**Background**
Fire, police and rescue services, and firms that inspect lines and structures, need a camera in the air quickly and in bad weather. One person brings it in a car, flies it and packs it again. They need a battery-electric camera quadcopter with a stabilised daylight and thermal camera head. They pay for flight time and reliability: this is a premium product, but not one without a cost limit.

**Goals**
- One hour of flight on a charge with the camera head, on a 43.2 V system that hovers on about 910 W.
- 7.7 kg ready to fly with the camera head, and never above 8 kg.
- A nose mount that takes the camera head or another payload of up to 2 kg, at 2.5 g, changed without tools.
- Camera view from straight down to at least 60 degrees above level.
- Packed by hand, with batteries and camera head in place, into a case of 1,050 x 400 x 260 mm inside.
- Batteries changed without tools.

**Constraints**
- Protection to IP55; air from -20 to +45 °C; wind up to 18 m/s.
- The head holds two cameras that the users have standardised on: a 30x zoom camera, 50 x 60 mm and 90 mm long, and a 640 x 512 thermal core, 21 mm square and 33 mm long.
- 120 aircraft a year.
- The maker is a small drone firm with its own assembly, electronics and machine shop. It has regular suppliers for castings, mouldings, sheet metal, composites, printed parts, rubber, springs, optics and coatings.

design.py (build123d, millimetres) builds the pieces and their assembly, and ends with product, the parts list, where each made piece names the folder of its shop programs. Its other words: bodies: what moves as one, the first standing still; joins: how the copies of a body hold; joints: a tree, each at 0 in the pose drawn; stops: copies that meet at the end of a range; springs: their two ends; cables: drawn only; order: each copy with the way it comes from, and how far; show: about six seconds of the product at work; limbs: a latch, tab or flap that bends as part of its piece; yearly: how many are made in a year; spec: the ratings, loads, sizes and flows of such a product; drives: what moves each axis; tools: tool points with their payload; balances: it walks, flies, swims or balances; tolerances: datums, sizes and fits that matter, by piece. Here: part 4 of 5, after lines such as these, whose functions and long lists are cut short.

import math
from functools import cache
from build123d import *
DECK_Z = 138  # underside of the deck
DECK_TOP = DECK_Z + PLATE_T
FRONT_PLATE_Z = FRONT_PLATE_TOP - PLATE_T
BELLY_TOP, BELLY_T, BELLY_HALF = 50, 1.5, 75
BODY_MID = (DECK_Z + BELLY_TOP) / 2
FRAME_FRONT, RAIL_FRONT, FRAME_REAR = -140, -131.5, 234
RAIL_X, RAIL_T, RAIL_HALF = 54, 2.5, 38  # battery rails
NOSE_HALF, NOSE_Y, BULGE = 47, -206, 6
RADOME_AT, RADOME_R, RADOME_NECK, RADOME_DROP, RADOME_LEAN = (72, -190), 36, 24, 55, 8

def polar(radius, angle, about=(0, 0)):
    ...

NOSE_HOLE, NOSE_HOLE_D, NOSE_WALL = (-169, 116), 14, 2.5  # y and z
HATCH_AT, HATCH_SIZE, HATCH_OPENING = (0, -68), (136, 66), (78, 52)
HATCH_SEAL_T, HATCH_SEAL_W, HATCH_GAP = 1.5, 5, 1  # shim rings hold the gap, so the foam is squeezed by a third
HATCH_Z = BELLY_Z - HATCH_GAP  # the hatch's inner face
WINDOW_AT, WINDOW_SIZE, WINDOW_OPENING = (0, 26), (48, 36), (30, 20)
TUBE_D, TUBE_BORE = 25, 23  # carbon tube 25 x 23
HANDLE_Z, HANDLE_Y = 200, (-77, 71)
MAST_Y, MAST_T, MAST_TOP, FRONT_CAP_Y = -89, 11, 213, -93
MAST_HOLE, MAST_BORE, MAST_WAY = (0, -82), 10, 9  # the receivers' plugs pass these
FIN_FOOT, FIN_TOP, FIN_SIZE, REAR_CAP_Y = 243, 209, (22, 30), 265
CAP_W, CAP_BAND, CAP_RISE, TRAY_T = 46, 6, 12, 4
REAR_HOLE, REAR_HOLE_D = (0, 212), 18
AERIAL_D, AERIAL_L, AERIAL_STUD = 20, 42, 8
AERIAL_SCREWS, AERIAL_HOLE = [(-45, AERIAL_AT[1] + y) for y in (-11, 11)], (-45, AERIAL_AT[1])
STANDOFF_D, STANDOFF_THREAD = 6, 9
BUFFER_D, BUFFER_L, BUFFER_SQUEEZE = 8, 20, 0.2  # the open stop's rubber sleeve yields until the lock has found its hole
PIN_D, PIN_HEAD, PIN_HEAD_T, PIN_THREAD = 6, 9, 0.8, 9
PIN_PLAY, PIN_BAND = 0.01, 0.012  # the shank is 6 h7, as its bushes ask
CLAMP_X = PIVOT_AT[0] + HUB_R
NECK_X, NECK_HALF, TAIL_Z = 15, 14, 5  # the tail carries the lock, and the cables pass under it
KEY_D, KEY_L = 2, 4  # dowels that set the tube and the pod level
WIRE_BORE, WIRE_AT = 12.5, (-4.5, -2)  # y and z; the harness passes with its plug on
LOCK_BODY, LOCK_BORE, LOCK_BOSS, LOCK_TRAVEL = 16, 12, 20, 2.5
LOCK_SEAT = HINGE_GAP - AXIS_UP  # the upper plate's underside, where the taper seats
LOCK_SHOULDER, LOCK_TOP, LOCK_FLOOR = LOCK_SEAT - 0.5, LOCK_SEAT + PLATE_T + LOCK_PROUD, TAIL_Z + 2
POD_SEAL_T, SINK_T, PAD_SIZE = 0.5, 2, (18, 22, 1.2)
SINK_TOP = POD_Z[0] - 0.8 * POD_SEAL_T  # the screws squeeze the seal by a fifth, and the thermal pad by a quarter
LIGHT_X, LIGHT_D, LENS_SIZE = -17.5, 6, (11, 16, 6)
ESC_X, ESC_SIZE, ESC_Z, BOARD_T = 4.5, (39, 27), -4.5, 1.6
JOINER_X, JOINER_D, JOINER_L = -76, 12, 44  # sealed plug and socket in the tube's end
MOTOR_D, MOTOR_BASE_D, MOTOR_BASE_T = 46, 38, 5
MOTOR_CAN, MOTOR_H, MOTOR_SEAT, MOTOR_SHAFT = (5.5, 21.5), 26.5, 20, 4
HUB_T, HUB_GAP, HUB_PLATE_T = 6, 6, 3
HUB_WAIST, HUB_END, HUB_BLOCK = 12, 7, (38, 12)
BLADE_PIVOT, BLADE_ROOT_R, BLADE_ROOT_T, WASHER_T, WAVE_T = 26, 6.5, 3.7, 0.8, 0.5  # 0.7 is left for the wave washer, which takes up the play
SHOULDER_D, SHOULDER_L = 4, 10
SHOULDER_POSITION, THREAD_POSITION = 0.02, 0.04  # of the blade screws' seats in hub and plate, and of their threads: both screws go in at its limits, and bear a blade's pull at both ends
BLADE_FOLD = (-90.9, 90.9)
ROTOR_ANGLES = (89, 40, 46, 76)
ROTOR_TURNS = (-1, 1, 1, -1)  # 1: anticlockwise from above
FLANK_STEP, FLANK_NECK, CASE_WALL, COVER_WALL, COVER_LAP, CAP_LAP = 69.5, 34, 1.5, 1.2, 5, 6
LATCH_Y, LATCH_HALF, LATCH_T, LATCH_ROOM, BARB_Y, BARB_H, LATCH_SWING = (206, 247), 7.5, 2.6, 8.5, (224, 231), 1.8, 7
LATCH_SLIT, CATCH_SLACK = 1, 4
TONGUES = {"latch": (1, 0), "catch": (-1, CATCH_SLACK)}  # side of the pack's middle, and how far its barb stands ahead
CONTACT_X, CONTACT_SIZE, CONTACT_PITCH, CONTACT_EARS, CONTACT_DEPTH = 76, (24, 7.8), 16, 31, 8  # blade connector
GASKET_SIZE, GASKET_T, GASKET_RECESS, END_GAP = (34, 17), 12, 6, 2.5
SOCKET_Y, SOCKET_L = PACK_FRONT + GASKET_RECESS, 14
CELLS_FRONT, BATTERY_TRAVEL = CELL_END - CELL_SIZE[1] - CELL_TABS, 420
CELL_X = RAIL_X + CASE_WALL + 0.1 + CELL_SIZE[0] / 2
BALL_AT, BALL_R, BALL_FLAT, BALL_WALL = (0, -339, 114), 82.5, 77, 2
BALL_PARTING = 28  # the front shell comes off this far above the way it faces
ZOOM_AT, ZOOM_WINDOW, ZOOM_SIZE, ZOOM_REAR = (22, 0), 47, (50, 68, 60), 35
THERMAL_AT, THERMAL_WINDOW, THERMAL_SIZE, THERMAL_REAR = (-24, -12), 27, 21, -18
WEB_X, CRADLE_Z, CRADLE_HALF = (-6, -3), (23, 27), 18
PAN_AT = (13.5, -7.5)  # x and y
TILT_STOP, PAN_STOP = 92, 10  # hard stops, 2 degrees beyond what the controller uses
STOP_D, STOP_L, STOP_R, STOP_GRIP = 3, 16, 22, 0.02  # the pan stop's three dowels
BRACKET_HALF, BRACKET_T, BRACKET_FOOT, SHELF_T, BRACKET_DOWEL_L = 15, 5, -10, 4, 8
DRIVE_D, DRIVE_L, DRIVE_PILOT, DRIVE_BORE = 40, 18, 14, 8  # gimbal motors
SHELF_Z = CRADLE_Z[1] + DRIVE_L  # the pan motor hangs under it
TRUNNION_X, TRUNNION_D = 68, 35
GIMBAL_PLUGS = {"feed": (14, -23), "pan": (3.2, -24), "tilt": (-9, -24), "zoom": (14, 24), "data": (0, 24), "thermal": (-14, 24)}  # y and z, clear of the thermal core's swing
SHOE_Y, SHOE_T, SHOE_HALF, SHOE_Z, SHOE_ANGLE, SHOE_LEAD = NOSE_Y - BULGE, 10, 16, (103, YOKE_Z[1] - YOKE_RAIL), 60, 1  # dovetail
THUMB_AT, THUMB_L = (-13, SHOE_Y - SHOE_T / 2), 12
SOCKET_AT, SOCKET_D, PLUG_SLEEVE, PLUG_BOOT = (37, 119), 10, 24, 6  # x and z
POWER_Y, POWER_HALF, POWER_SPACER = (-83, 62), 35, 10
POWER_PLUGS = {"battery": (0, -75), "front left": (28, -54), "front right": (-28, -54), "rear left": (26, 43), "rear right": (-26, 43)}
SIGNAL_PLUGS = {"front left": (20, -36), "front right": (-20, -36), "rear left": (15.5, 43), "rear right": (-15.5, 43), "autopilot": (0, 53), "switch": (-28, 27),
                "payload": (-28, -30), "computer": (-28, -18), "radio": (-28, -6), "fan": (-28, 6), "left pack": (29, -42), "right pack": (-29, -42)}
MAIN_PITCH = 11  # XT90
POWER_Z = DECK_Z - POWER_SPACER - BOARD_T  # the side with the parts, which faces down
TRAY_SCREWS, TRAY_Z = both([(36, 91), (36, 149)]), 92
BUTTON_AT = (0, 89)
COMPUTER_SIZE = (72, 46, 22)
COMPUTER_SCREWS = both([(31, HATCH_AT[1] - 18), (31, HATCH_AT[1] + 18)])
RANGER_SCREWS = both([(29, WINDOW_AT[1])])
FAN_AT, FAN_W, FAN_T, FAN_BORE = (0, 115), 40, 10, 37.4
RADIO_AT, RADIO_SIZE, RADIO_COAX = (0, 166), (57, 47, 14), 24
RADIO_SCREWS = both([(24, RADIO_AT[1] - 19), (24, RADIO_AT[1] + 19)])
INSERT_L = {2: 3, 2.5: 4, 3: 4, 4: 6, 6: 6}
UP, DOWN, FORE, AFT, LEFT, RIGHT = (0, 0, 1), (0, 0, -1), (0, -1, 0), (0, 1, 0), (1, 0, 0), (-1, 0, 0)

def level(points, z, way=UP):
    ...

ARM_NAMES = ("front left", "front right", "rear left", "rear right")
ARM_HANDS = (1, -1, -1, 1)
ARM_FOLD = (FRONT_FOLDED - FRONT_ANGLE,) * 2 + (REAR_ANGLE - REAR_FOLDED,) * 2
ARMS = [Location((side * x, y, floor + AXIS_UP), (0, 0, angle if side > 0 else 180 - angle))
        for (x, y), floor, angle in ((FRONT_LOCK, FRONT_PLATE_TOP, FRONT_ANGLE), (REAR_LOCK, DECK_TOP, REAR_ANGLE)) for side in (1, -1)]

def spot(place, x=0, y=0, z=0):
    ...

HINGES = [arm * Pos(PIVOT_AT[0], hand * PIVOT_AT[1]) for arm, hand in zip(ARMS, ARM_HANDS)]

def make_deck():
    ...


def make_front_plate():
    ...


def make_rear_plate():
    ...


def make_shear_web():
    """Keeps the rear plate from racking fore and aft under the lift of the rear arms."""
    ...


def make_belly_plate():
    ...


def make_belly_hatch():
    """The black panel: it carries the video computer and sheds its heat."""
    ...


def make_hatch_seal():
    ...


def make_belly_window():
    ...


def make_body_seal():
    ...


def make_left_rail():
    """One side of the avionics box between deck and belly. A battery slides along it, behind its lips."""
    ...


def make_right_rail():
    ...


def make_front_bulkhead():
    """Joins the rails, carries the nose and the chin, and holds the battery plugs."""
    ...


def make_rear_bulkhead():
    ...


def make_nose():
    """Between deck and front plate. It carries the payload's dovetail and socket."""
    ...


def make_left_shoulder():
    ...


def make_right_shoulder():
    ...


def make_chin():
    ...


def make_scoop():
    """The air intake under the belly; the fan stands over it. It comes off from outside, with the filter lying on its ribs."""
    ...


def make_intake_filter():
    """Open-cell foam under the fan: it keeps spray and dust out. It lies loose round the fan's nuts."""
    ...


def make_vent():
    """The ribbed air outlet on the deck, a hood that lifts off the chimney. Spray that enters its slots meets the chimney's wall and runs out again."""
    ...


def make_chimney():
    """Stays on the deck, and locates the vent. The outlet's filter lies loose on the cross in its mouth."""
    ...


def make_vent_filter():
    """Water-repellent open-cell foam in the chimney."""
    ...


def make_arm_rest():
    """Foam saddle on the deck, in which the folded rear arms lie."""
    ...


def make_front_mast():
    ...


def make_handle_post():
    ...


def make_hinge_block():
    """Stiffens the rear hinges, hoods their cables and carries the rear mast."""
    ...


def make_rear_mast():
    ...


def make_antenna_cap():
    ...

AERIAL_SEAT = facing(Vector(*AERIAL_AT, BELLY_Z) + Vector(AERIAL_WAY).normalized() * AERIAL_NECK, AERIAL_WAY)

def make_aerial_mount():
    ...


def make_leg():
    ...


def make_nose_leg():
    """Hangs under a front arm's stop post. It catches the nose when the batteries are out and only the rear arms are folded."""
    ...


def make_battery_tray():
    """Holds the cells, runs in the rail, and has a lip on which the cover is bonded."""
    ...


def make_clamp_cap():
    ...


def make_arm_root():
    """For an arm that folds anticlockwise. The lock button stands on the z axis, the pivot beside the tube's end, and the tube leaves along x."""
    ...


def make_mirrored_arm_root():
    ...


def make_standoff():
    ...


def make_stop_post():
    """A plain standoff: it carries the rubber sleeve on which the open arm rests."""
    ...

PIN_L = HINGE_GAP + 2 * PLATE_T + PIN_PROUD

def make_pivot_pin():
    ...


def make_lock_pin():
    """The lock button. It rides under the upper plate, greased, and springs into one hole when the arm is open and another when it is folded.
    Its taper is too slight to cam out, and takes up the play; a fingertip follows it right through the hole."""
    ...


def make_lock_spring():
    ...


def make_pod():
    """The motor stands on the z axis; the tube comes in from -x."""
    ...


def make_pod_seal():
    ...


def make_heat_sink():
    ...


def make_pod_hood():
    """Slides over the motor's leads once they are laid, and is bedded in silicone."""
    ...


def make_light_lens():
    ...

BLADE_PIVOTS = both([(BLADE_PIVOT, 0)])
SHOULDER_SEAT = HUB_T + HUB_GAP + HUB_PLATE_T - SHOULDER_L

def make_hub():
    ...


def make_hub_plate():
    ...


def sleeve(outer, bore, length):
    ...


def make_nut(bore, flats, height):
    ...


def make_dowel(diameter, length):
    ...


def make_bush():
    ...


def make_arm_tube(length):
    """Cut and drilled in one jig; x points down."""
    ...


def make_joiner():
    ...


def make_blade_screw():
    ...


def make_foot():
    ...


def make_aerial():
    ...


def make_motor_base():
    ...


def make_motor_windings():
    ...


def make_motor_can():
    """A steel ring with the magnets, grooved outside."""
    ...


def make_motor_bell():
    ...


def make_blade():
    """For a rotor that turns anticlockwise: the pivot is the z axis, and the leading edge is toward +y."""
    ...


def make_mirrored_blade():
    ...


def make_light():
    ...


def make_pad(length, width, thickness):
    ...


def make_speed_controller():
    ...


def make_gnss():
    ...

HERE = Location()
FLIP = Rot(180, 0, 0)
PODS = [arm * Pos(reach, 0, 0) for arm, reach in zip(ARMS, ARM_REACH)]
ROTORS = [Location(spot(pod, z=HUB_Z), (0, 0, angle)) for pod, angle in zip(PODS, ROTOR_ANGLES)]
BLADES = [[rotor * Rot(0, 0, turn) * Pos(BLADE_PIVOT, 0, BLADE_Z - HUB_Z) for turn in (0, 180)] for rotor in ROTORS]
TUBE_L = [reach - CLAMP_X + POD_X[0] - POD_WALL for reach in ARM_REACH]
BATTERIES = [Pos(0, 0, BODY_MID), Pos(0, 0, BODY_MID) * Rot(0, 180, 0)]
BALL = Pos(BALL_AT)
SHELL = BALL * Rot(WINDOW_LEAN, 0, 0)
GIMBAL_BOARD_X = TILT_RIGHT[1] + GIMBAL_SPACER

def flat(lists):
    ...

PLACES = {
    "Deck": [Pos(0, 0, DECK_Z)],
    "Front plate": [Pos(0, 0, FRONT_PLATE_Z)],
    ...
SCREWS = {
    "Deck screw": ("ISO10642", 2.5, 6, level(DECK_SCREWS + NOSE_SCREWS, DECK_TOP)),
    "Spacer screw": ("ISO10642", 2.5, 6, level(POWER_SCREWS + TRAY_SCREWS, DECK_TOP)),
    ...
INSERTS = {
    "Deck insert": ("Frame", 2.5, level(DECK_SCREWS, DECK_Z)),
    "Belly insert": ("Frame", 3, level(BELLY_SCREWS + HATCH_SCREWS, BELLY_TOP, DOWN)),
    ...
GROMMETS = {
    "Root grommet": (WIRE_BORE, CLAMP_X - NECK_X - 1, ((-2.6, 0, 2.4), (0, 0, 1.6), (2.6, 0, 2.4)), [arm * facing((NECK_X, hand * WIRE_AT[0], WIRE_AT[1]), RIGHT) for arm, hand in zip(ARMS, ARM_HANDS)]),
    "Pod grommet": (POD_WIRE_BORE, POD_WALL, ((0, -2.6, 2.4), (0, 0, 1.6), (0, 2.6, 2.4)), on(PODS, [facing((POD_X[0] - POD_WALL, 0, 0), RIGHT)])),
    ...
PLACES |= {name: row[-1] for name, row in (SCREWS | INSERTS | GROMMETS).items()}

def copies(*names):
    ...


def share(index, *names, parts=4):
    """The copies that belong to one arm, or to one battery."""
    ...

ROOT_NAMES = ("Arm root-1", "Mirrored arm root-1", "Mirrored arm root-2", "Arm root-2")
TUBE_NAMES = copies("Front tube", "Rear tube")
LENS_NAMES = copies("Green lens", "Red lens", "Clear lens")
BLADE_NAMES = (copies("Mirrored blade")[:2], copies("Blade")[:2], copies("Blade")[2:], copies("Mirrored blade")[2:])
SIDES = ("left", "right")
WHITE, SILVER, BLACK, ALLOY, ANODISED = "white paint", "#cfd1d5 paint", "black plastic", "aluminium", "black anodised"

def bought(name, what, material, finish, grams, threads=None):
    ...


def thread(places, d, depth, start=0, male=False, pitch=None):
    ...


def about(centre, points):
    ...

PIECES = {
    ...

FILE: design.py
    **bought("Cell block", "lithium-ion cell block 6S1P, six silicon-anode pouch cells of 214 g, 21.6 V 22 Ah, 110 A for 30 s, with thermistor", "aluminium", "blue plastic", 1310),
    **bought("Protection board", "battery protection, balancing and gauging module 6S 100 A with fuse and isolated CAN bus, for two packs in series", "FR4", "green plastic", 32),
    **bought("Battery socket", "keyed blade battery socket, two anti-spark contacts 100 A and four short signal contacts that mate last", "PA6", "black plastic", 9),
    **bought("Battery plug", "keyed blade battery plug with flange, two floating contacts 100 A and four short signal contacts that mate last", "PA6", "black plastic", 9),
    **bought("Pod connector", "overmoulded in-line plug and socket 12 x 44, keyed, three poles, 30 A, IP67", "PA6", "black plastic", 7),
    **bought("Stop buffer", "rubber sleeve 5.8 x 8 x 20", "rubber", "grey rubber", 0.6),
    **bought("Autopilot", "autopilot with three inertial sensors and barometer on its carrier, 5 V 3 W", "aluminium", "orange plastic", 73),
    **bought("Damping pad", "adhesive damping foam pad 60 x 36 x 2", "foam", "black foam", 1),
    **bought("Thermal pad", "silicone thermal pad 18 x 22 x 1.2, 6 W/mK", "silicone", "grey rubber", 1.3),
    **bought("Video computer", "video computer module on carrier with heat spreader, 12 V 10 W", "aluminium", ALLOY, 85, thread(level(about(HATCH_AT, COMPUTER_SCREWS), 0, DOWN), 2.5, 6)),
    **bought("Radio", "mesh radio module 2 x 2 MIMO, 5 V 8 W", "aluminium", ALLOY, 40, thread(level(about(RADIO_AT, RADIO_SCREWS), 0, DOWN), 2.5, 6)),
    **bought("Height sensor", "laser range finder module, 5 V 0.5 W", "PC", BLACK, 12, thread(level(about(WINDOW_AT, RANGER_SCREWS), 0, DOWN), 2.5, 6)),
    **bought("Fan", "fan 40 x 10, 12 V 1 W, IP55", "PBT-GF30", BLACK, 14),
    **bought("Satellite receiver", "satellite receiver with patch antenna, compass and barometer, 5 V 0.3 W", "ceramic", "#c9b48a plastic", 18),
    # An aerial's lead comes out of its hollow stud; the plug on its end, 4 mm across, passes the insert and the belly's hole
    **bought("Link aerial", "stub aerial 2.4 GHz with hollow M6 stud, fixed coaxial lead and MMCX plug", "ABS", "chrome", 12, thread([HERE], 6, AERIAL_STUD, male=True)),
    **bought("Power switch", "latching push switch 12 mm, IP67 front and rear, potted leads with sealed plug, 250 V 1 A", "stainless steel", "stainless steel", 7, thread([HERE], 12, 12, male=True, pitch=0.75)),
    **bought("Payload socket", "push-pull panel socket 10 mm, 10 pins, IP67, 3 A", "brass", "blackened steel", 5),
    **bought("Payload plug", "push-pull cable plug 10 mm, 10 pins, IP67, 3 A", "brass", "blackened steel", 7),
    **bought("Light", "navigation LED 6 mm with driver, 5 V 0.3 W", "PC", "clear", 0.5),
    **bought("Foot", "push-on rubber foot 24 x 15, bore 17.4", "rubber", "#e6e2da rubber", 4),
    **bought("Pivot bush", "flanged plain bush 6 x 8 x 6, flange 12, plastic", "acetal (POM)", "dark grey plastic", 0.28),
    **bought("Blade washer", "ptfe washer M4, 4.3 x 9 x 0.8", "PTFE", "white plastic", 0.09),
    **bought("Blade screw", "shoulder screw 4 x 10, M3, tall head 6.5 x 5, stainless", "stainless steel", "stainless steel", 2.5, thread([HERE], 3, 7, 1.5, male=True)),
    **bought("Thumb screw", "knurled thumb screw M4 x 12, with collar, head 16 x 9.5, with a nylon locking patch", "stainless steel", "blackened steel", 8, thread([HERE], 4, THUMB_L, male=True)),
    **bought("Board spacer", "hexagon standoff M2.5 x 10, female-female, 5 across flats, brass", "brass", "brass", 1.52, thread([Pos(0, 0, POWER_SPACER), FLIP], 2.5, 5)),
    **bought("Gimbal spacer", "round spacer 5 x 2.7 x 3 for M2.5, brass", "brass", "brass", 0.4),
    "Idler inner ring": {"bought": "BEARING 6802"}, "Idler outer ring": {"bought": "BEARING 6802"},
    **bought("Hatch shim", "shim ring 4 x 8 x 1, stainless, DIN 988", "stainless steel", "stainless steel", 0.3),
    **bought("Motor screw seal", "bonded seal M3, 3.6 x 7.5 x 1, nitrile", "stainless steel", "stainless steel", 0.2),
    "Wave washer": {"bought": "DIN137 M4"}, "Blade nut": {"bought": "ISO4035 M3"},
    "Tube dowel": {"bought": f"ISO2338 {KEY_D}x{KEY_L}"}, "Stop dowel": {"bought": f"ISO2338 {STOP_D}x{STOP_L}"}, "Bracket dowel": {"bought": f"ISO2338 {STOP_D}x{BRACKET_DOWEL_L}"},
    "Fan nut": {"bought": "CLINCH M3"}, "Scoop nut": {"bought": "CLINCH M3"},
    "Pivot washer": {"bought": "ISO7089 M4"}, "Nose leg washer": {"bought": "ISO7089 M3"}, "Aerial nut": {"bought": "ISO4035 M6"}, "Switch nut": {"bought": "ISO4035 M12x0.75"},
    **{name: {"bought": f"{kind} {'' if kind == 'TAPPING' else 'M'}{d}x{length}"} for name, (kind, d, length, _) in SCREWS.items()},
    **{name: {"bought": f"INSERT M{d}x{INSERT_L[d]}"} for name, (_, d, _) in INSERTS.items()},
    **{key: value for name, (hole, length, wires, _) in GROMMETS.items()
       for key, value in bought(name, f"rubber {'slit membrane cable grommet' if wires else 'plug with a breathing and bursting membrane'} {hole} x {length}", "rubber", "#dcdcdc rubber",
                                round(0.0025 * hole * length + 0.001 * hole**2, 2)).items()},
}
for name in ("Deck screw", "Spacer screw", "Front standoff screw", "Rear plate screw", "Block screw", "Lower standoff screw", "Front plate screw", "Shoulder screw",
             "Belly screw", "Module screw", "Scoop screw", "Hood screw", "Clamp screw", "Sink screw", "Hub screw", "Pivot screw", "Nose leg screw", "Nose leg washer"):
    PIECES[name]["finish"] = "stainless steel"
for name in ("Ball screw", "Slide screw", "Guard screw"):
    PIECES[name]["finish"] = "blackened steel"


def host_of(host, place):
    """The copy in which an insert sits."""
    if host == "Frame":
        host = "Front bulkhead" if place.position.Y < RAIL_FRONT else "Left rail" if place.position.X > 0 else "Right rail"
    return f"{host}-1"


RAILS = copies("Left rail", "Right rail")
BODIES = {"airframe": []}
# Screws in metal get medium threadlocker; those through deck, belly and ball get sealant under the head; neither is drawn
# Nose, chin, the front plate under its eave, antenna caps and the ball's seam are bedded in a bead of silicone that peels off; it isn't drawn
# The knurled inserts are melted in with an iron
JOINS = [[copy, host_of(host, place), "press"] for name, (host, _, places) in INSERTS.items() for copy, place in zip(copies(name), places)]
JOINS += [[rail, bulkhead, "glue"] for rail in RAILS for bulkhead in copies("Front bulkhead", "Rear bulkhead")]
JOINS += [["Mast grommet-1", "Deck-1", "press"], ["Deck grommet-1", "Deck-1", "press"], ["Belly grommet-1", "Belly plate-1", "press"], ["Idler grommet-1", "Idler shaft-1", "press"],
          ["Left nose grommet-1", "Nose-1", "press"], ["Right nose grommet-1", "Nose-1", "press"], ["Breather-1", "Tilt rotor-1", "press"]]
JOINS += [["Hatch seal-1", "Belly hatch-1", "glue"], *[[nut, "Belly plate-1", "press"] for nut in copies("Fan nut", "Scoop nut")]]
JOINS += [[dowel, host, "press"] for dowel, host in zip(copies("Stop dowel", "Bracket dowel"), ["Cradle-1"] + 4 * ["Pan bracket-1"])]
JOINS += [["Handle-1", "Front mast-1", "glue"], ["Handle-1", "Handle post-1", "glue"], ["Arm rest-1", "Deck-1", "glue"], ["Belly window-1", "Belly plate-1", "glue"],
          ["Satellite receiver-1", "Front mast-1", "glue"], ["Satellite receiver-2", "Rear mast-1", "glue"], ["Damping pad-1", "Autopilot tray-1", "glue"], ["Autopilot-1", "Damping pad-1", "glue"],
          ["Payload plug-1", "Payload socket-1", "press"],  # it latches until its sleeve is pulled
          ["Payload socket-1", "Nose-1", "glue"], ["Zoom window-1", "Front shell-1", "glue"], ["Thermal window-1", "Front shell-1", "glue"],
          ["Idler inner ring-1", "Idler shaft-1", "press"], ["Idler outer ring-1", "Tilt frame-1", "press"],
          *[[foot, leg, "press"] for foot, leg in zip(copies("Foot"), copies("Leg"))],
          *[[damper, host, "snap"] for damper, carrier in zip(copies("Damper"), 2 * copies("Carrier")) for host in ("Yoke-1", carrier)]]
JOINTS, STOPS, SPRINGS, DRIVES, LIMBS = [], [], [], [], []

for k, side in enumerate(SIDES):
    tray, cover, cap, cells, board, socket, gasket, *vents = BODIES[f"{side} battery"] = share(k, "Battery tray", "Battery cover", "Battery cap", "Cell block", "Protection board", "Battery socket",
                                                                                               "Battery gasket", "Pack vent", parts=2)
    JOINS += [[cover, tray, "glue"], [cap, tray, "glue"], [cap, cover, "glue"], [cells, tray, "glue"], [board, tray, "glue"], [socket, cap, "glue"], [gasket, cap, "glue"], *[[vent, tray, "press"] for vent in vents]]
    for tongue, (way, _) in TONGUES.items():
        low, high = sorted((way * LATCH_SLIT / 4, way * (LATCH_HALF + 0.5)))
        LIMBS.append({"name": f"{side} {tongue}", "of": tray, "box": [[RAIL_X - BARB_H - 1, LATCH_Y[0], low], [RAIL_X + LATCH_T + 1, LATCH_Y[1] + 1, high]],
                      "at": spot(BATTERIES[k], RAIL_X + LATCH_T / 2, LATCH_Y[0], (low + high) / 2), "axis": (DOWN, UP)[k], "range": [0, LATCH_SWING]})
    JOINTS.append({"name": f"{side} battery", "type": "slide", "on": "airframe", "moves": f"{side} battery", "at": spot(BATTERIES[k], RAIL_X), "axis": AFT, "range": [-END_GAP, BATTERY_TRAVEL],
                   "comes_out": True, "after": {f"{side} {tongue}": LATCH_SWING for tongue in TONGUES}, "holds_by": [tray, RAILS[k]]})
    STOPS.append({"joint": f"{side} battery", "at": -END_GAP, "between": [cap, "Front bulkhead-1"]})

# To pack the aircraft, with its batteries in: blades in line with their arms, rear arms forward, front arms back. Each lock springs in at both ends of its fold.
IN_LINE = {f"{name} rotor": round((ROTOR_TURNS[k] * (ARMS[k].orientation.Z - ROTOR_ANGLES[k])) % 180, 1) for k, name in enumerate(ARM_NAMES)}
for k, name in enumerate(ARM_NAMES):
    arm, lock, rotor, root, tube = f"{name} arm", f"{name} lock", f"{name} rotor", ROOT_NAMES[k], TUBE_NAMES[k]
    pod, hood, sink, light, pin, buffer, base, bell, hub = share(k, "Pod", "Pod hood", "Heat sink", "Light", "Lock pin", "Stop buffer", "Motor base", "Motor bell", "Hub")
    plate, open_stop, fold_stop = "Deck-1" if k < 2 else "Rear plate-1", *share(k, "Stop post", "Standoff")
    BODIES[arm] = [root, tube, LENS_NAMES[k], *share(k, "Pivot bush", "Lock spring", "Tube dowel", "Root cap", "Pod cap", "Clamp screw", "Pod", "Pod connector", "Pod hood", "Pod seal", "Heat sink", "Speed controller",
                                                     "Thermal pad", "Light", "Motor base", "Motor windings", "Motor screw", "Motor screw seal", "Controller screw", "Sink screw", "Root grommet", "Pod grommet", "Lead grommet")]
    BODIES[lock] = [pin]
    BODIES[rotor] = share(k, "Motor can", "Motor bell", "Hub", "Hub plate", "Hub screw", "Blade screw", "Blade washer", "Wave washer", "Blade nut")
    # The tube is bonded into its root as well as clamped; the pod is only keyed and clamped, so that it can be unplugged and changed
    JOINS += [*[[bush, root, "press"] for bush in share(k, "Pivot bush")], [tube, root, "glue"], [hood, pod, "glue"], [light, sink, "glue"], [LENS_NAMES[k], sink, "glue"]]
    JOINS += [[f"Thermal pad-{k + 1}", sink, "glue"]]  # it clings by its own tack
    JOINS += [[f"Root grommet-{k + 1}", root, "press"], *[[grommet, pod, "press"] for grommet in share(k, "Pod grommet", "Lead grommet")]]
    JOINS += [[buffer, open_stop, "press"], *[[dowel, host, "press"] for dowel, host in zip(share(k, "Tube dowel"), (root, pod))]]
    first = {**IN_LINE, lock: LOCK_TRAVEL}
    if k >= 2:  # the front blades stand across their arms while a rear pod swings over
        first |= {f"{front} rotor": (IN_LINE[f"{front} rotor"] + 90) % 180 for front in ARM_NAMES[:2]}
    else:
        first |= {f"{ARM_NAMES[k + 2]} lock": LOCK_TRAVEL, f"{ARM_NAMES[k + 2]} fold": ARM_FOLD[k + 2]}
    JOINTS += [{"name": f"{name} fold", "type": "hinge", "on": "airframe", "moves": arm, "at": spot(HINGES[k]), "axis": [0, 0, ARM_HANDS[k]], "range": [0, ARM_FOLD[k]], "after": first, "holds_by": [pin, plate]},
               {"name": lock, "type": "slide", "on": arm, "moves": lock, "at": spot(ARMS[k]), "axis": DOWN, "range": [0, LOCK_TRAVEL]},
               {"name": rotor, "type": "hinge", "on": arm, "moves": rotor, "at": spot(ROTORS[k]), "axis": [0, 0, ROTOR_TURNS[k]]}]
    STOPS += [{"joint": f"{name} fold", "at": 0, "between": [tube, buffer]}, {"joint": f"{name} fold", "at": ARM_FOLD[k], "between": [root, fold_stop]},
              {"joint": lock, "at": 0, "between": [pin, plate]}, {"joint": lock, "at": LOCK_TRAVEL, "between": [pin, root]}]
    SPRINGS.append({"copy": f"Lock spring-{k + 1}", "from": [arm, spot(ARMS[k], z=LOCK_FLOOR)], "to": [lock, spot(ARMS[k], z=LOCK_SEAT)]})
    # 0.08 N m/A: the controller's 15.5 A give 1.2 N m and 4400 rpm, with 36.7 V of back-EMF and 7.3 V across the windings (680 W)
    DRIVES.append({"joint": rotor, "by": [base, bell], "rated": 0.7, "peak": 1.2, "speed": 26400})
    for n, blade in enumerate(BLADE_NAMES[k]):
        body = f"{name} blade {n + 1}"
        BODIES[body] = [blade]
        # At rest the wave washer's friction holds a blade; in flight it swings out straight
        JOINTS.append({"name": body, "type": "hinge", "on": rotor, "moves": body, "at": spot(BLADES[k][n]), "axis": [0, 0, ROTOR_TURNS[k]], "range": BLADE_FOLD,
                       "holds_by": [share(k, "Blade washer")[2 + n], blade]})
        STOPS += [{"joint": body, "at": end, "between": [blade, hub]} for end in BLADE_FOLD]

CRADLE_DOWEL, *FRAME_DOWELS = copies("Stop dowel")
BODIES["ball"] = FRAME_DOWELS + copies("Tilt frame", "Tilt stator", "Tilt stator screw", "Idler outer ring", "Pan bracket", "Bracket dowel", "Bracket screw", "Pan stator", "Pan stator screw", "Gimbal board",
                                       "Gimbal spacer", "Gimbal board screw", "Rear shell", "Rear shell screw", "Shell insert", "Front shell", "Ball screw", "Zoom window", "Thermal window")
BODIES["camera"] = [CRADLE_DOWEL, *copies("Pan rotor", "Cradle", "Cradle screw", "Zoom camera", "Zoom screw", "Thermal camera", "Thermal screw")]
TILT_RANGE = [-TILT_STOP, TILT_STOP]
JOINTS += [{"name": "tilt", "type": "hinge", "on": "airframe", "moves": "ball", "at": BALL_AT, "axis": LEFT, "range": TILT_RANGE},
           {"name": "pan", "type": "hinge", "on": "ball", "moves": "camera", "at": spot(BALL, *PAN_AT, CRADLE_Z[1]), "axis": UP, "range": [-PAN_STOP, PAN_STOP]}]
STOPS += [{"joint": "tilt", "at": end, "between": ["Rear shell-1", "Carrier-1"]} for end in TILT_RANGE]
STOPS += [{"joint": "pan", "at": way * PAN_STOP, "between": [CRADLE_DOWEL, dowel]} for way, dowel in zip((1, -1), FRAME_DOWELS)]
# 0.24 N m/A on 12 V: at this speed the motors' own voltage is under 1 V
DRIVES += [{"joint": "tilt", "by": ["Tilt rotor-1", "Tilt stator-1"], "rated": 0.12, "peak": 0.18, "speed": 200},
           {"joint": "pan", "by": ["Pan stator-1", "Pan rotor-1"], "rated": 0.12, "peak": 0.18, "speed": 200}]


# ---------------------------------------------------------------- order of assembly
def put(what, way=UP, travel=60):
    return {"put": [what] if isinstance(what, str) else what, "from": [round(value, 4) for value in way], "travel": travel}


def place_of(copy):
    name, number = copy.rsplit("-", 1)
    return PLACES[name][int(number) - 1]


def way_of(place, x=0, y=0, z=1):
    return tuple(round(value, 4) + 0.0 for value in Vector(spot(place, x, y, z)) - place.position)


def drive_in(names, travel=25):
    """Screws, inserts and nuts go in along their own axes; those that point the same way share a step."""
    ways = {}
    for copy in names:
        ways.setdefault(way_of(place_of(copy)), []).append(copy)
    return [put(batch, way, travel) for way, batch in ways.items()]


def fit(*names):
    return drive_in(copies(*names))


def group(name, first, *steps):
    return {"group": name, "steps": [{"put": [first]}, *steps]}


def set_inserts(host):
    return flat(fit(name) for name, row in INSERTS.items() if row[0] == host)


def with_inserts(host):
    return group(host.lower(), f"{host}-1", *set_inserts(host))


def arm_steps(k):
    name, mine = ARM_NAMES[k], lambda *names: share(k, *names)
    upper_bush, lower_bush = mine("Pivot bush")
    root_cap, pod_cap, root_dowel, pod_dowel = mine("Root cap", "Pod cap", "Tube dowel")
    return [group(f"{name} sink", *mine("Heat sink"), put(mine("Light"), UP, 10), put(LENS_NAMES[k], DOWN, 15), put(mine("Thermal pad"), UP, 10), put(mine("Pod seal"), UP, 10)),
            # The motor's leads go down the bare hole and are soldered to the controller outside the pod; then come the slit grommets, the controller, and last the hood
            group(f"{name} pod", *mine("Pod"), put(pod_dowel, UP, 10), put(mine("Motor base", "Motor windings", "Motor can", "Motor bell"), UP, 30), *drive_in(mine("Motor screw seal")), *drive_in(mine("Motor screw")),
                  *drive_in(mine("Pod grommet", "Lead grommet"), 35), put(mine("Speed controller"), DOWN, 20), *drive_in(mine("Controller screw")), put(f"@{name} sink", DOWN, 20), *drive_in(mine("Sink screw")),
                  put(mine("Pod hood"), way_of(ARMS[k], 1, 0, 0), 30)),
            group(f"{name} arm", ROOT_NAMES[k], put(root_dowel, DOWN, 10), put(upper_bush, UP, 10), put(lower_bush, DOWN, 10), put(TUBE_NAMES[k], UP, 40), put(root_cap, UP, 30), *drive_in(mine("Clamp screw")[:4]),
                  *drive_in(mine("Root grommet")), put(mine("Pod connector"), way_of(ARMS[k], 1, 0, 0), 80), put(f"@{name} pod", UP, 40), put(pod_cap, DOWN, 30), *drive_in(mine("Clamp screw")[4:]),
                  put(mine("Lock spring"), UP, 20), put(mine("Lock pin"), UP, 20))]


def propeller_steps(k):
    name, washers = f"{ARM_NAMES[k]} propeller", share(k, "Blade washer")
    return [group(name, f"Hub-{k + 1}", put(washers[:2], UP, 15), put(BLADE_NAMES[k], UP, 25), put(washers[2:], UP, 15), put(share(k, "Wave washer"), UP, 15),
                  put(share(k, "Hub plate"), UP, 15), *drive_in(share(k, "Blade screw")), *drive_in(share(k, "Blade nut"))),
            put(f"@{name}", UP, 40), *drive_in(share(k, "Hub screw"))]


def battery_steps(k):
    (tray, cover, cap, cells, board, socket, gasket, *vents), outside = BODIES[f"{SIDES[k]} battery"], (LEFT, RIGHT)[k]
    return [group(f"{SIDES[k]} battery", tray, put(vents, outside), put(cells, outside), put(board, outside), put(cover, outside), put(cap, FORE, 30), put(socket, FORE, 30), put(gasket, FORE, 15)),
            put(f"@{SIDES[k]} battery", AFT, BATTERY_TRAVEL)]


def hinge_pins(arms, *screws):
    """The pins line the two plates up before the screws of the second plate are tightened."""
    return [put([f"Pivot pin-{k + 1}" for k in arms], UP, 50), *fit(*screws), *drive_in([f"Pivot washer-{k + 1}" for k in arms]), *drive_in([f"Pivot screw-{k + 1}" for k in arms])]


PARTING = SHELL * Rot(-BALL_PARTING, 0, 0)
ORDER = [
    {"put": ["Deck-1"]}, *fit("Mast grommet", "Deck grommet"),
    # on top of the deck
    *[with_inserts(host) for host in ("Front mast", "Handle post", "Rear mast", "Hinge block")],
    group("handle", "@front mast", put("Satellite receiver-1"), put("Antenna cap-1"), *drive_in(copies("Cap screw")[:4], 12), put("Handle-1", AFT, 30), put("@handle post", AFT, 30)),
    group("tail", "@rear mast", put("Satellite receiver-2"), put("Antenna cap-2"), *drive_in(copies("Cap screw")[4:], 12), put("@hinge block", DOWN), *fit("Rear mast screw")),
    put("@handle"), put("@tail"), *fit("Mast screw"), with_inserts("Chimney"), put("@chimney"), *fit("Vent screw"), put("Vent filter-1"), put("Vent-1"), *fit("Hood screw"), put("Arm rest-1"),
    put([*share(1, "Standoff", "Stop post", parts=2), "Shear web-1"]), *fit("Standoff screw"), put(copies("Stop buffer")[2:], UP, 35),
    put("Power switch-1", UP, 30), *fit("Switch nut"),
    # under the deck
    with_inserts("Autopilot tray"),
    group("autopilot", "@autopilot tray", put("Damping pad-1"), put("Autopilot-1")),
    put(copies("Board spacer") + share(0, "Standoff", "Stop post", parts=2), DOWN), put("@autopilot", DOWN), *fit("Spacer screw", "Front standoff screw"), put(copies("Stop buffer")[:2], DOWN, 35),
    put("Power board-1", DOWN), *fit("Power board screw"),
    group("nose", "Nose-1", *set_inserts("Nose"), *fit("Left nose grommet", "Right nose grommet")),
    group("hull", "Front bulkhead-1", put(RAILS, AFT, 20), put("Rear bulkhead-1", AFT, 20), *set_inserts("Frame"), put("@nose", FORE), *fit("Nose screw"), put("Payload shoe-1", FORE, 20), *fit("Shoe screw"),
          put("Payload socket-1", FORE, 25), put("Body seal-1", UP, 10), put("Body seal-2", DOWN, 10)),
    put("@hull", DOWN, 100), *fit("Deck screw"),
    # the arms
    *arm_steps(2), *arm_steps(3), put("@rear left arm", UP, 110), put("@rear right arm", UP, 110), put("Rear plate-1", UP, 10), *hinge_pins((2, 3), "Rear plate screw", "Block screw"),
    *arm_steps(0), *arm_steps(1), put("@front left arm", DOWN, 130), put("@front right arm", DOWN, 130),
    with_inserts("Left shoulder"), with_inserts("Right shoulder"),
    group("shoulders", "Front plate-1", put("@left shoulder"), put("@right shoulder"), *fit("Shoulder screw"), put("Link aerial-1", DOWN, 20), *fit("Aerial nut")),
    put("@shoulders", DOWN, 100), *hinge_pins((0, 1), "Lower standoff screw", "Front plate screw"),
    put(copies("Nose leg"), DOWN), *drive_in(copies("Nose leg washer"), 110), *drive_in(copies("Nose leg screw"), 110),
    {"put": copies("Battery plug"), "path": [[0, -22, 0], [0, 0, -100]]}, *fit("Plug screw"), with_inserts("Chin"), put("@chin", DOWN, 100), *fit("Chin screw"),
    # the belly
    group("aerial mount", "Aerial mount-1", *set_inserts("Aerial mount"), *drive_in(["Link aerial-2"])),
    group("belly", "Belly plate-1", *fit("Fan nut", "Scoop nut"), put("Belly window-1", DOWN), put(["Radio-1", "Height sensor-1"]), *fit("Module screw"), put("@aerial mount", DOWN), *fit("Aerial screw"),
          *fit("Belly grommet"), put("Fan-1"), *fit("Fan screw")),
    group("hatch", "Belly hatch-1", put("Video computer-1"), *fit("Computer screw"), put("Hatch seal-1"), put(copies("Hatch shim"))),
    put("@belly", DOWN), *fit("Belly screw"), put("@hatch", DOWN), *fit("Hatch screw"), put(copies("Leg"), DOWN), *drive_in(copies("Leg screw"), 60), put(copies("Foot"), DOWN, 20),
    put("Intake filter-1", DOWN), put("Scoop-1", DOWN), *fit("Scoop screw"),
    # the gimbal
    group("bracket", "Pan bracket-1", put(FRAME_DOWELS, UP, 20), put(copies("Bracket dowel"), AFT, 10)),
    group("camera", "Cradle-1", put(CRADLE_DOWEL, UP, 10), put(["Pan rotor-1", "Pan stator-1"], UP, 20), *fit("Cradle screw"), put("Thermal camera-1", RIGHT, 20), *fit("Thermal screw"),
          put("Zoom camera-1", LEFT, 40), *fit("Zoom screw"), put("@bracket"), *fit("Pan stator screw")),
    group("face", "Front shell-1", put(["Zoom window-1", "Thermal window-1"], way_of(SHELL, y=-1, z=0), 30)), with_inserts("Rear shell"),
    group("ball", "Tilt frame-1", put(["Tilt stator-1", "Tilt rotor-1"], RIGHT, 20), *fit("Tilt stator screw"), put(copies("Gimbal spacer"), LEFT, 10), put("Gimbal board-1", LEFT, 20),
          *fit("Gimbal board screw"), put(["Idler outer ring-1", "Idler inner ring-1"], LEFT, 15), put("Idler shaft-1", LEFT, 20),
          put("@camera", FORE, 120), *fit("Bracket screw"), *fit("Idler grommet", "Breather"),
          put("@rear shell", way_of(PARTING, y=1, z=0), 150), *fit("Rear shell screw"), put("@face", way_of(PARTING, y=-1, z=0), 150), *fit("Ball screw")),
    group("gimbal", "Yoke-1", put("Payload slide-1", DOWN), *fit("Slide screw"), put("@ball", FORE, 150), put("Carrier-1", LEFT, 50), put("Carrier-2", RIGHT, 50),
          *drive_in(copies("Carrier screw"), 40), put(copies("Damper")[0::2], LEFT, 25), put(copies("Damper")[1::2], RIGHT, 25),
          put("Left guard-1", LEFT, 60), put("Right guard-1", RIGHT, 60), *fit("Guard screw")),
    put("@gimbal", UP, 150), *fit("Thumb screw"), {"put": ["Payload plug-1"], "path": [[0, -9, 0], [0, 0, -120]]},
    *battery_steps(0), *battery_steps(1), *flat(propeller_steps(k) for k in range(4)),
]


# ---------------------------------------------------------------- cables
# Rails. 43.2 V, 21 A in the hover and 64 A at full throttle, which the speed controllers limit (77 A on full cells if they didn't); all is sized for 85 A.
# Two like packs lie in series, each through its 100 A protection module and blade connector. Both have plus on the outer contact: red (10 AWG) runs from the left pack's plus
# to the power board, blue from the left pack's minus to the right pack's plus, black from the right pack's minus to the board's switch transistors. A gate driver holds these
# fully on or off. The power switch feeds it, and so does an optocoupler while the autopilot is armed, so neither a broken switch lead nor a knock on the switch stops a flight.
#   43.2 V, 16 A each: four speed controllers (red and black 16 AWG in the arm, plugged at board and pod); each drives its motor by three phase leads and its light from its own 5 V.
#   12 V, 4 A, a fused converter on the power board: video computer, fan, and the gimbal through the payload socket.
#   5 V, 3 A, a second fused converter: radio.
#   5 V, 3 A, a third, with the second behind a diode as its reserve: autopilot, which feeds both satellite receivers and the height sensor.
# Each pack reports its cells' voltages, charge and temperature by CAN bus (yellow) over the power board to the autopilot, which lands on the weaker pack's figures.
# Throttle signals go from the autopilot over the power board to the grey lead in each arm. The gimbal board drives the tilt and pan motors (0.75 A each) and
# reads their encoders, one cable a motor; it feeds both cameras and passes their video to the computer. The radio reaches its two aerials by coaxial cable.
def cable(d, colour, *runs):
    """A cable along runs of (body, place, points in that place). At each point it heads from the one before to the one after."""
    stations = [(body, Vector(spot(place, *point))) for body, place, points in runs for point in points]
    heads = [(b - a).normalized() for (_, a), (_, b) in zip(stations, stations[1:])]
    ways = [heads[0], *[(a + b).normalized() for a, b in zip(heads, heads[1:])], heads[-1]]
    return {"d": d, "finish": f"{colour} rubber", "through": [[body, [round(v, 2) for v in point], [round(v, 3) for v in way]] for (body, point), way in zip(stations, ways)]}


def fixed(*points, side=1):
    return ("airframe", HERE, [(side * x, y, z) for x, y, z in points])


def from_board(x, y):
    return [(x, y, POWER_Z), (x, y, POWER_Z - 7)]


def arm_cables(k):
    name, side, top = ARM_NAMES[k], (1, -1)[k % 2], ESC_Z + BOARD_T
    arm, (x, y), wires = f"{name} arm", POWER_PLUGS[ARM_NAMES[k - k % 2]], []
    beside, half = ARM_HANDS[k] * WIRE_AT[0], JOINER_L / 2
    for d, colour, (start, row), n in ((2.4, "red", (x + 2.5, y), 1), (2.4, "black", (x - 2.5, y), -1), (1.6, "grey", SIGNAL_PLUGS[ARM_NAMES[k - k % 2]], 0)):
        rise = 2.6 * n
        z = spot(ARMS[k])[2] + WIRE_AT[1] + rise
        if k < 2:  # the bow in the shoulder is the slack for the fold
            hole = NOSE_HOLE[1] + 2 + rise
            way = [(start, row - 13, hole - 12), (17 + n, -100, hole - 4), (17, -140, hole), (22, -162, hole), (38, NOSE_HOLE[0], hole), (NOSE_HALF, NOSE_HOLE[0], hole), (54, -171, hole), (59, -181, z),
                   (60, -194, z), (70, -202, z), (80, -194, z), (82, -181, z), (89, -173.5, z)]
        else:  # and here the hump between the hinge plates
            hole = REAR_HOLE[1] + 3.2 * n
            way = [(start, row + 10, 110), (23 + 3 * n, 78, 126 - 4 * abs(n)), (24 + 3 * n, 120, 129), (22 + 3 * n, 170, 124), (10 + 3 * n, 201, 121), (4, hole - 1, 129), (3.5, hole, DECK_Z), (3.5, hole, 148),
                   (4, hole - 3, 158.5 + 1.5 * n), (5.2, 201, z + 8.5), (5.8, 191.5 - n, z + 5.5), (7.5, 182.5, z + 1), (13.5, 175.8, z)]
        wires += [cable(d, colour, fixed(*from_board(start, row), *way, side=side), (arm, ARMS[k], [(along, beside, WIRE_AT[1] + rise) for along in (NECK_X - 5, CLAMP_X)]),
                        (arm, PODS[k], [(JOINER_X - 120, 2.5 * n, 1.5 * n), (JOINER_X - 30, 3.5 * n, 0), (JOINER_X - half, 3.5 * n, 0)])),
                  cable(d, colour, (arm, PODS[k], [(JOINER_X + half, 3.5 * n, 0), (-40, 2.6 * n, 0), (-28, 2.6 * n, 0), (-22, 2.6 * n, 0), (-10, 3 * n, top + d / 2)]))]
    loop = [(15, top + 1.4), *[polar(7, angle, (20.8, 5.4)) for angle in range(-80, 81, 40)], (MOTOR_BASE_D / 2, 12.4)]  # from the controller up to the motor
    wires += [cable(2.4, "black", (arm, PODS[k], [(x, 2.6 * n, z) for x, z in loop])) for n in (-1, 0, 1)]
    return wires + [cable(0.8, colour, (arm, PODS[k], [(-13, 5.2 * n, top + 0.4), (-16.5, 4.6 * n, top + 0.2), (LIGHT_X - 1.5, 2.5 * n, SINK_TOP + 1.4)])) for n, colour in ((1, "white"), (-1, "black"))]

def battery_cables(k):
    pack, face, cups = (f"{SIDES[k]} battery", BATTERIES[k]), RAIL_X + CASE_WALL + BOARD_T + 2.5, SOCKET_Y + SOCKET_L + 3
    leads = flat([cable(MAIN_LEAD, colour, (*pack, [(CELL_X - 10, CELLS_FRONT, 21 * n), (CELL_X - 12, CELLS_FRONT - 10, 22.5 * n), (face, CELLS_FRONT - 22, 23.5 * n)])),
                  cable(MAIN_LEAD, colour, (*pack, [(face, cups + 56, 23.5 * n), (68, cups + 44, 22 * n), (72 + 3 * n, cups + 29, 14 * n), (CONTACT_X + 7 * n, cups + 14, 4 * n),
                                                     (CONTACT_X + n * CONTACT_PITCH / 2, cups, 0)]))]
                 for n, colour in ((1, "red"), (-1, "black")))
    return leads + [cable(2.4, "white", (*pack, [(CELL_X - 5, CELLS_FRONT, 0), (CELL_X - 8, CELLS_FRONT - 8, 0), (face + 2, CELLS_FRONT - 14, 0)])),
                    cable(1.6, "yellow", (*pack, [(face - 2, CELLS_FRONT - 70, 4), (67, CELLS_FRONT - 75, 3), (CONTACT_X - 1, CELLS_FRONT - 82, 1), (CONTACT_X, SOCKET_Y + SOCKET_L, 0)]))]


def in_ball(*points, body="ball"):
    return (body, BALL, points)


def gimbal_plug(name):
    """The last two points of a cable that comes over the board's upper or lower edge into its plug."""
    y, z = GIMBAL_PLUGS[name]
    return [(GIMBAL_BOARD_X + BOARD_T + 2, y, z + math.copysign(reach, z)) for reach in (9, 0)]


PILOT_TOP, COMPUTER_TOP, RADIO_TOP = TRAY_Z + 22.5, HATCH_Z + COMPUTER_SIZE[2], BELLY_TOP + RADIO_SIZE[2]
CUP_Y, OUTER_CUP, INNER_CUP = FRAME_FRONT - 6, CONTACT_X + CONTACT_PITCH / 2, CONTACT_X - CONTACT_PITCH / 2
MAIN_LEAD = 5
INLET = [(12, -138, 80), (MAIN_PITCH / 2, -104, 84), (MAIN_PITCH / 2, -83, 93), *[(MAIN_PITCH / 2, POWER_PLUGS["battery"][1], POWER_Z - drop) for drop in (16, 0)]]
CABLES = [
    *flat(arm_cables(k) for k in range(4)), *battery_cables(0), *battery_cables(1),
    cable(MAIN_LEAD, "red", fixed((OUTER_CUP, CUP_Y, BODY_MID), (82, -158, 91), (70, -170, 84), (48, -172, 79), (25, -161, 78), *INLET)),
    cable(MAIN_LEAD, "blue", fixed((INNER_CUP, CUP_Y, BODY_MID), (65, -157, 93), (53, -166, 91), (25, -170, 90), (-30, -171, 90), (-62, -171, 91), (-79, -162, 93), (-OUTER_CUP, CUP_Y, BODY_MID))),
    cable(MAIN_LEAD, "black", fixed((INNER_CUP, CUP_Y, BODY_MID), (66, -156, 90), (57, -163, 83), (41, -164, 79), (24, -157, 78), *INLET, side=-1)),
    *[cable(1.6, "yellow", fixed((CONTACT_X, CUP_Y + 3, BODY_MID), (CONTACT_X, -149, 92), (74, -154, 83), (62, -156, 74), (40, -155, 70), (27, -146, 70), (25, -130, 71), (32, -100, 84), (36, -62, 100),
                                 (31, -45, 111), *from_board(*SIGNAL_PLUGS["left pack"])[::-1], side=side)) for side in (1, -1)],
    cable(2, "red", fixed(*from_board(*SIGNAL_PLUGS["switch"]), (-27, 34, 104), (-12, 66, 100), (-2, 85, 107), (-2.5, BUTTON_AT[1], DECK_TOP - 23))),
    cable(3, "black", fixed(*from_board(*SIGNAL_PLUGS["autopilot"]), (1, 59, 109), (10, 69, 105), (21, 80, 107), (28, 91, 115), (31.5, 100, 124), (31.5, 107, 122), (31, 108, PILOT_TOP))),
    cable(2, "black", fixed((0, -83, MAST_TOP + TRAY_T), (0, -83, 150), (*MAST_HOLE, DECK_Z), (0, -77, 132), (0, -50, 133), (0, 20, 133), (0, 45, 133), (-16, 80, 133), (-28, 98, 131), (-31, 107, 123), (-31, 108, PILOT_TOP))),
    cable(2, "black", fixed((0, REAR_CAP_Y - 5, FIN_TOP + TRAY_T), (0, 248, 196), (0, 238, 181), (0, 222, 165), (0, 217, 150), (0, 217, DECK_Z), (0, 215, 128), (0, 200, 113), (-26, 160, 117), (-30, 144, 124), (-31, 136, 121), (-31, 134, PILOT_TOP))),
    cable(2, "grey", fixed((12, WINDOW_AT[1] + 12, BELLY_TOP + 10), (14, 52, 64), (42, 76, 90), (47, 104, 117), (42, 116, 126), (34, 120, 123), (31, 121, PILOT_TOP))),
    cable(2, "grey", fixed((31, 134, PILOT_TOP), (31, 136, 121), (30, 144, 124), (26, 160, 114), (10, 176, 92), (-20, 182, 74), (-24.5, 182.5, RADIO_TOP))),
    cable(2.4, "red", fixed(*from_board(*SIGNAL_PLUGS["computer"]), (-24, -36, 96), (-20, -50, 78), (-20, -51, COMPUTER_TOP))),
    cable(2.4, "red", fixed(*from_board(*SIGNAL_PLUGS["radio"]), (-32, 12, 92), (-36, 80, 78), (-30, 132, 80), (-25, 146, 74), (-24.5, 149.5, RADIO_TOP))),
    cable(1.6, "red", fixed(*from_board(*SIGNAL_PLUGS["fan"]), (-24, 24, 94), (-12, 72, 62), (-8, FAN_AT[1] - FAN_W / 2, BELLY_TOP + 5))),
    cable(3, "blue", fixed((0, -51, COMPUTER_TOP), (0, -47, 81), (-6, -30, 86), (-24, 70, 84), (-24, 140, 84), (-24.5, 158, 75), (-24.5, 160.5, RADIO_TOP))),
    cable(1.2, "black", fixed((RADIO_COAX, 140.5, 54), (28, 120, 54), (44, 60, 57), (44, -90, 70), (24, -126, 104), (20, -150, 108), (32, -167, 112), (NOSE_HALF, NOSE_HOLE[0], 112), (57, -173, 112), (69, -186, 112), (*RADOME_AT, FRONT_PLATE_Z + AERIAL_STUD))),
    cable(1.2, "black", fixed((-RADIO_COAX, 140.5, 54), (-25, 120, 54), (-30, 86, 55), (-40, 78, 55), (*AERIAL_HOLE, BELLY_TOP + 0.4), (-49.5, 78, 46), (-58, 78, 46), (-65.5, 81, 46.2), spot(AERIAL_SEAT, z=-16), spot(AERIAL_SEAT, z=-AERIAL_STUD))),
    cable(2, "red", fixed(*from_board(*SIGNAL_PLUGS["payload"]), (-24, -42, 101), (0, -110, 104), (6, -150, 110), (16, -180, 120), (33, -190, 123), (SOCKET_AT[0], SHOE_Y + 11, SOCKET_AT[1] + 1.5))),
    cable(2, "blue", fixed((20, -51, COMPUTER_TOP), (20, -55, 80), (12, -110, 104), (10, -150, 108), (18, -179, 114), (34, -189, 117), (SOCKET_AT[0], SHOE_Y + 11, SOCKET_AT[1] - 1.5))),
    *[cable(2, colour, fixed((SOCKET_AT[0], SHOE_Y - 4 - PLUG_SLEEVE - PLUG_BOOT, SOCKET_AT[1] + n), (39.5, -252.5, 118.5 + n), (48, -258, 117.5 + n), (64, -261, 116 + n), (82, -270, 114 + n), (90, -289, 112 + n),
                             (89, -322, 113 + n), (82, -335.5, 114 + n), (TRUNNION_X + 2, BALL_AT[1], 114 + n), (64, -339.5, 114 + n)),
            in_ball((58, 0, n), (53.5, 2 + n, n - 5), (53, 5 + n, -14), (55.5, 11 + n, n - 21.5), (59, 23, n - 23), (56, 38, n - 23), (44, 48, n - 23), (20, 50, n - 23), (-10, 48, n - 23), *way, *gimbal_plug(plug)))
      for n, colour, plug, way in ((-1.1, "black", "feed", [(-24, 38, -33), (-34, 22, -40)]), (1.1, "grey", "data", [(-24, 42, -11), (-29, 33, 12), (-29, 20, 32), (-33, 7, 40)]))],
    cable(2, "grey", in_ball((-52.5, -14, -14), (-53.5, -15.5, -24), (-53.5, -14, -33), (-46.5, -11, -40), *gimbal_plug("tilt"))),
    cable(1.6, "grey", in_ball((PAN_AT[0] - DRIVE_D / 2, PAN_AT[1], SHELF_Z - 2.5), (-14, -5, 41), (-21, 3, 32), (-23, 10, 10), (-24, 11, -20), (-25, 9, -33), (-32.5, 5.5, -40), *gimbal_plug("pan"))),
    cable(2, "blue", in_ball((6, ZOOM_REAR, 12), (4, 40.5, 16), body="camera"), in_ball((-8, 43, 27), (-20, 36, 39), (-32, 22, 42), *gimbal_plug("zoom"))),
    cable(1.6, "blue", in_ball((-24, THERMAL_REAR, -17), (-24, -12, -13), body="camera"), in_ball((-25, -6, 4), (-25, -9, 23), (-25, -11, 33), (-32, -13, 40), *gimbal_plug("thermal"))),
]


def rotors(turns, **parked):
    """Each rotor after so many turns; parked: how far past the line of its arm a pair stops."""
    return {rotor: 360 * turns + ((angle + parked[rotor.split()[0]]) if parked else 0) for rotor, angle in IN_LINE.items()}


def pair(end, joint, value):
    return {f"{end} {side} {joint}": value for side in SIDES}


def packs(joint, value):
    return {f"{side} {joint}": value for side in SIDES}


SHOW = [{"move": {**rotors(2), "tilt": 65, "pan": 8}, "seconds": 1.1, "steady": True},
        {"move": {**rotors(4), "tilt": -45, "pan": -8}, "seconds": 1.1, "steady": True},
        {"move": {**rotors(5, front=90, rear=0), "tilt": 0, "pan": 0, **packs("latch", LATCH_SWING), **packs("catch", LATCH_SWING)}, "seconds": 0.8},
        {"move": packs("battery", BATTERY_TRAVEL), "seconds": 0.6}, {"move": packs("battery", 0), "seconds": 0.6},
        {"move": {**packs("latch", 0), **packs("catch", 0), **pair("rear", "lock", LOCK_TRAVEL)}, "seconds": 0.2},
        {"move": pair("rear", "fold", ARM_FOLD[2]), "seconds": 1},
        {"move": {**rotors(5, front=180, rear=0), **pair("rear", "lock", 0), **pair("front", "lock", LOCK_TRAVEL)}, "seconds": 0.3},
        {"move": pair("front", "fold", ARM_FOLD[0]), "seconds": 1},
        {"move": pair("front", "lock", 0), "seconds": 0.2}]


def at_blade_pivots(diameter, z, **limits):
    return [{"at": [x, y + diameter / 2, z], **limits} for x, y in BLADE_PIVOTS]


PIN_SHANK = [0, (PIN_D - PIN_PLAY) / 2, -PIN_L / 2]
# Each pair of seats is circled with an end mill in one set-up, the hub's together with the threads under them
SEAT_Z, SEAT_LIMITS = (SHOULDER_SEAT + HUB_T) / 2, {"size": "H7", "position": SHOULDER_POSITION}
TOLERANCES = {"Hub": {"general": "ISO 2768-mK", "datums": [[HUB_WAIST - 1, 0, 0], [0, MOTOR_SHAFT / 2, HUB_T], [BLADE_PIVOT, SHOULDER_D / 2, SEAT_Z]],
                      "features": at_blade_pivots(SHOULDER_D, SEAT_Z, **SEAT_LIMITS) + at_blade_pivots(3, SHOULDER_SEAT / 2, position=THREAD_POSITION)},
              "Hub plate": {"general": "ISO 2768-mK", "datums": [[HUB_WAIST - 1, 0, 0], *[[x, y + SHOULDER_D / 2, HUB_PLATE_T / 2] for x, y in BLADE_PIVOTS]],
                            "features": at_blade_pivots(SHOULDER_D, HUB_PLATE_T / 2, **SEAT_LIMITS)},
              "Pivot pin": {"general": "ISO 2768-mK", "datums": [[0, (PIN_D + PIN_HEAD) / 4, 0], PIN_SHANK],
                            "features": [{"at": PIN_SHANK, "size": [PIN_PLAY - PIN_BAND, PIN_PLAY]}]}}

product = {
    "name": "Camera quadcopter",
    "yearly": 120,
    "pieces": PIECES,
    "bodies": BODIES,
    "joins": JOINS,
    "joints": JOINTS,
    "stops": STOPS,
    "limbs": LIMBS,
    "springs": SPRINGS,
    "drives": DRIVES,
    "cables": CABLES,
    "order": ORDER,
    "tolerances": TOLERANCES,
    "balances": True,
    "tools": [{"on": "Payload shoe-1", "at": [0, SHOE_Y - SHOE_T, sum(SHOE_Z) / 2], "payload_kg": 2}],
    "show": SHOW,
    # Mass and power are the brief's. By the sums it weighs 8.1 kg and hovers on about 885 W, so its 950 Wh last 64 minutes; at its best speed, on about 760 W, an hour leaves a fifth in reserve
    "spec": {"grams": 7700, "volts": 43.2, "watts": 910, "run_hours": 1, "ip": 55,
             "loads": [{"on": "Hub-1", "newtons": 48, "way": UP}, {"on": "Hub-3", "newtons": 48, "way": UP}, {"on": "Payload shoe-1", "newtons": 50, "way": DOWN}]},  # full thrust; 2 kg at 2.5 g
}

if __name__ == "__main__":
    assembly = Compound(children=[
        *[place * make_deck() for place in PLACES["Deck"]],  # Deck
        *[place * make_front_plate() for place in PLACES["Front plate"]],  # Front plate
        *[place * make_rear_plate() for place in PLACES["Rear plate"]],  # Rear plate
        *[place * make_belly_plate() for place in PLACES["Belly plate"]],  # Belly plate
        *[place * make_belly_hatch() for place in PLACES["Belly hatch"]],  # Belly hatch
        *[place * make_hatch_seal() for place in PLACES["Hatch seal"]],  # Hatch seal
        *[place * sleeve(8, 4, HATCH_GAP) for place in PLACES["Hatch shim"]],  # Hatch shim
        *[place * make_belly_window() for place in PLACES["Belly window"]],  # Belly window
        *[place * make_body_seal() for place in PLACES["Body seal"]],  # Body seal
        *[place * make_left_rail() for place in PLACES["Left rail"]],  # Left rail
        *[place * make_right_rail() for place in PLACES["Right rail"]],  # Right rail
        *[place * make_front_bulkhead() for place in PLACES["Front bulkhead"]],  # Front bulkhead
        *[place * make_rear_bulkhead() for place in PLACES["Rear bulkhead"]],  # Rear bulkhead
        *[place * make_nose() for place in PLACES["Nose"]],  # Nose
        *[place * make_chin() for place in PLACES["Chin"]],  # Chin
        *[place * make_left_shoulder() for place in PLACES["Left shoulder"]],  # Left shoulder
        *[place * make_right_shoulder() for place in PLACES["Right shoulder"]],  # Right shoulder
        *[place * make_scoop() for place in PLACES["Scoop"]],  # Scoop
        *[place * make_intake_filter() for place in PLACES["Intake filter"]],  # Intake filter
        *[place * make_vent() for place in PLACES["Vent"]],  # Vent
        *[place * make_chimney() for place in PLACES["Chimney"]],  # Chimney
        *[place * make_vent_filter() for place in PLACES["Vent filter"]],  # Vent filter
        *[place * make_arm_rest() for place in PLACES["Arm rest"]],  # Arm rest
        *[place * make_front_mast() for place in PLACES["Front mast"]],  # Front mast
        *[place * make_handle_post() for place in PLACES["Handle post"]],  # Handle post
        *[place * sleeve(TUBE_D, TUBE_BORE, HANDLE_Y[1] - HANDLE_Y[0]) for place in PLACES["Handle"]],  # Handle
        *[place * make_hinge_block() for place in PLACES["Hinge block"]],  # Hinge block
        *[place * make_rear_mast() for place in PLACES["Rear mast"]],  # Rear mast
        *[place * make_antenna_cap() for place in PLACES["Antenna cap"]],  # Antenna cap
        *[place * make_gnss() for place in PLACES["Satellite receiver"]],  # Satellite receiver
        *[place * make_aerial_mount() for place in PLACES["Aerial mount"]],  # Aerial mount
        *[place * make_aerial() for place in PLACES["Link aerial"]],  # Link aerial
        *[place * make_leg() for place in PLACES["Leg"]],  # Leg
        *[place * make_nose_leg() for place in PLACES["Nose leg"]],  # Nose leg
        *[place * make_foot() for place in PLACES["Foot"]],  # Foot
        *[place * make_standoff() for place in PLACES["Standoff"]],  # Standoff
        *[place * make_stop_post() for place in PLACES["Stop post"]],  # Stop post
        *[place * sleeve(BUFFER_D, STANDOFF_D - BUFFER_SQUEEZE, BUFFER_L) for place in PLACES["Stop buffer"]],  # Stop buffer
        *[place * make_shear_web() for place in PLACES["Shear web"]],  # Shear web
        *[place * make_pivot_pin() for place in PLACES["Pivot pin"]],  # Pivot pin
        *[place * make_arm_root() for place in PLACES["Arm root"]],  # Arm root
        *[place * make_mirrored_arm_root() for place in PLACES["Mirrored arm root"]],  # Mirrored arm root
        *[place * make_bush() for place in PLACES["Pivot bush"]],  # Pivot bush
        *[place * make_lock_pin() for place in PLACES["Lock pin"]],  # Lock pin
        *[place * make_lock_spring() for place in PLACES["Lock spring"]],  # Lock spring
        *[place * make_dowel(KEY_D, KEY_L) for place in PLACES["Tube dowel"]],  # Tube dowel
        *[place * make_arm_tube(TUBE_L[0]) for place in PLACES["Front tube"]],  # Front tube
        *[place * make_arm_tube(TUBE_L[2]) for place in PLACES["Rear tube"]],  # Rear tube
        *[place * make_clamp_cap() for place in PLACES["Root cap"]],  # Root cap
        *[place * make_clamp_cap() for place in PLACES["Pod cap"]],  # Pod cap
        *[place * make_pod() for place in PLACES["Pod"]],  # Pod
        *[place * make_joiner() for place in PLACES["Pod connector"]],  # Pod connector
        *[place * make_pod_hood() for place in PLACES["Pod hood"]],  # Pod hood
        *[place * make_pod_seal() for place in PLACES["Pod seal"]],  # Pod seal
        *[place * make_heat_sink() for place in PLACES["Heat sink"]],  # Heat sink
        *[place * make_speed_controller() for place in PLACES["Speed controller"]],  # Speed controller
        *[place * make_pad(*PAD_SIZE) for place in PLACES["Thermal pad"]],  # Thermal pad
        *[place * make_light() for place in PLACES["Light"]],  # Light
        *[place * make_light_lens() for place in PLACES["Red lens"]],  # Red lens
        *[place * make_light_lens() for place in PLACES["Green lens"]],  # Green lens
        *[place * make_light_lens() for place in PLACES["Clear lens"]],  # Clear lens
        *[place * make_motor_base() for place in PLACES["Motor base"]],  # Motor base
        *[place * make_motor_windings() for place in PLACES["Motor windings"]],  # Motor windings
        *[place * make_motor_can() for place in PLACES["Motor can"]],  # Motor can
        *[place * make_motor_bell() for place in PLACES["Motor bell"]],  # Motor bell
        *[place * make_hub() for place in PLACES["Hub"]],  # Hub
        *[place * make_hub_plate() for place in PLACES["Hub plate"]],  # Hub plate
        *[place * make_blade() for place in PLACES["Blade"]],  # Blade
        *[place * make_mirrored_blade() for place in PLACES["Mirrored blade"]],  # Mirrored blade
        *[place * sleeve(9, 4.3, WASHER_T) for place in PLACES["Blade washer"]],  # Blade washer
        *[place * sleeve(9, 4.3, WAVE_T) for place in PLACES["Wave washer"]],  # Wave washer
        *[place * make_nut(3, 5.5, 1.5) for place in PLACES["Blade nut"]],  # Blade nut
        *[place * make_blade_screw() for place in PLACES["Blade screw"]],  # Blade screw
        *[place * make_battery_tray() for place in PLACES["Battery tray"]],  # Battery tray
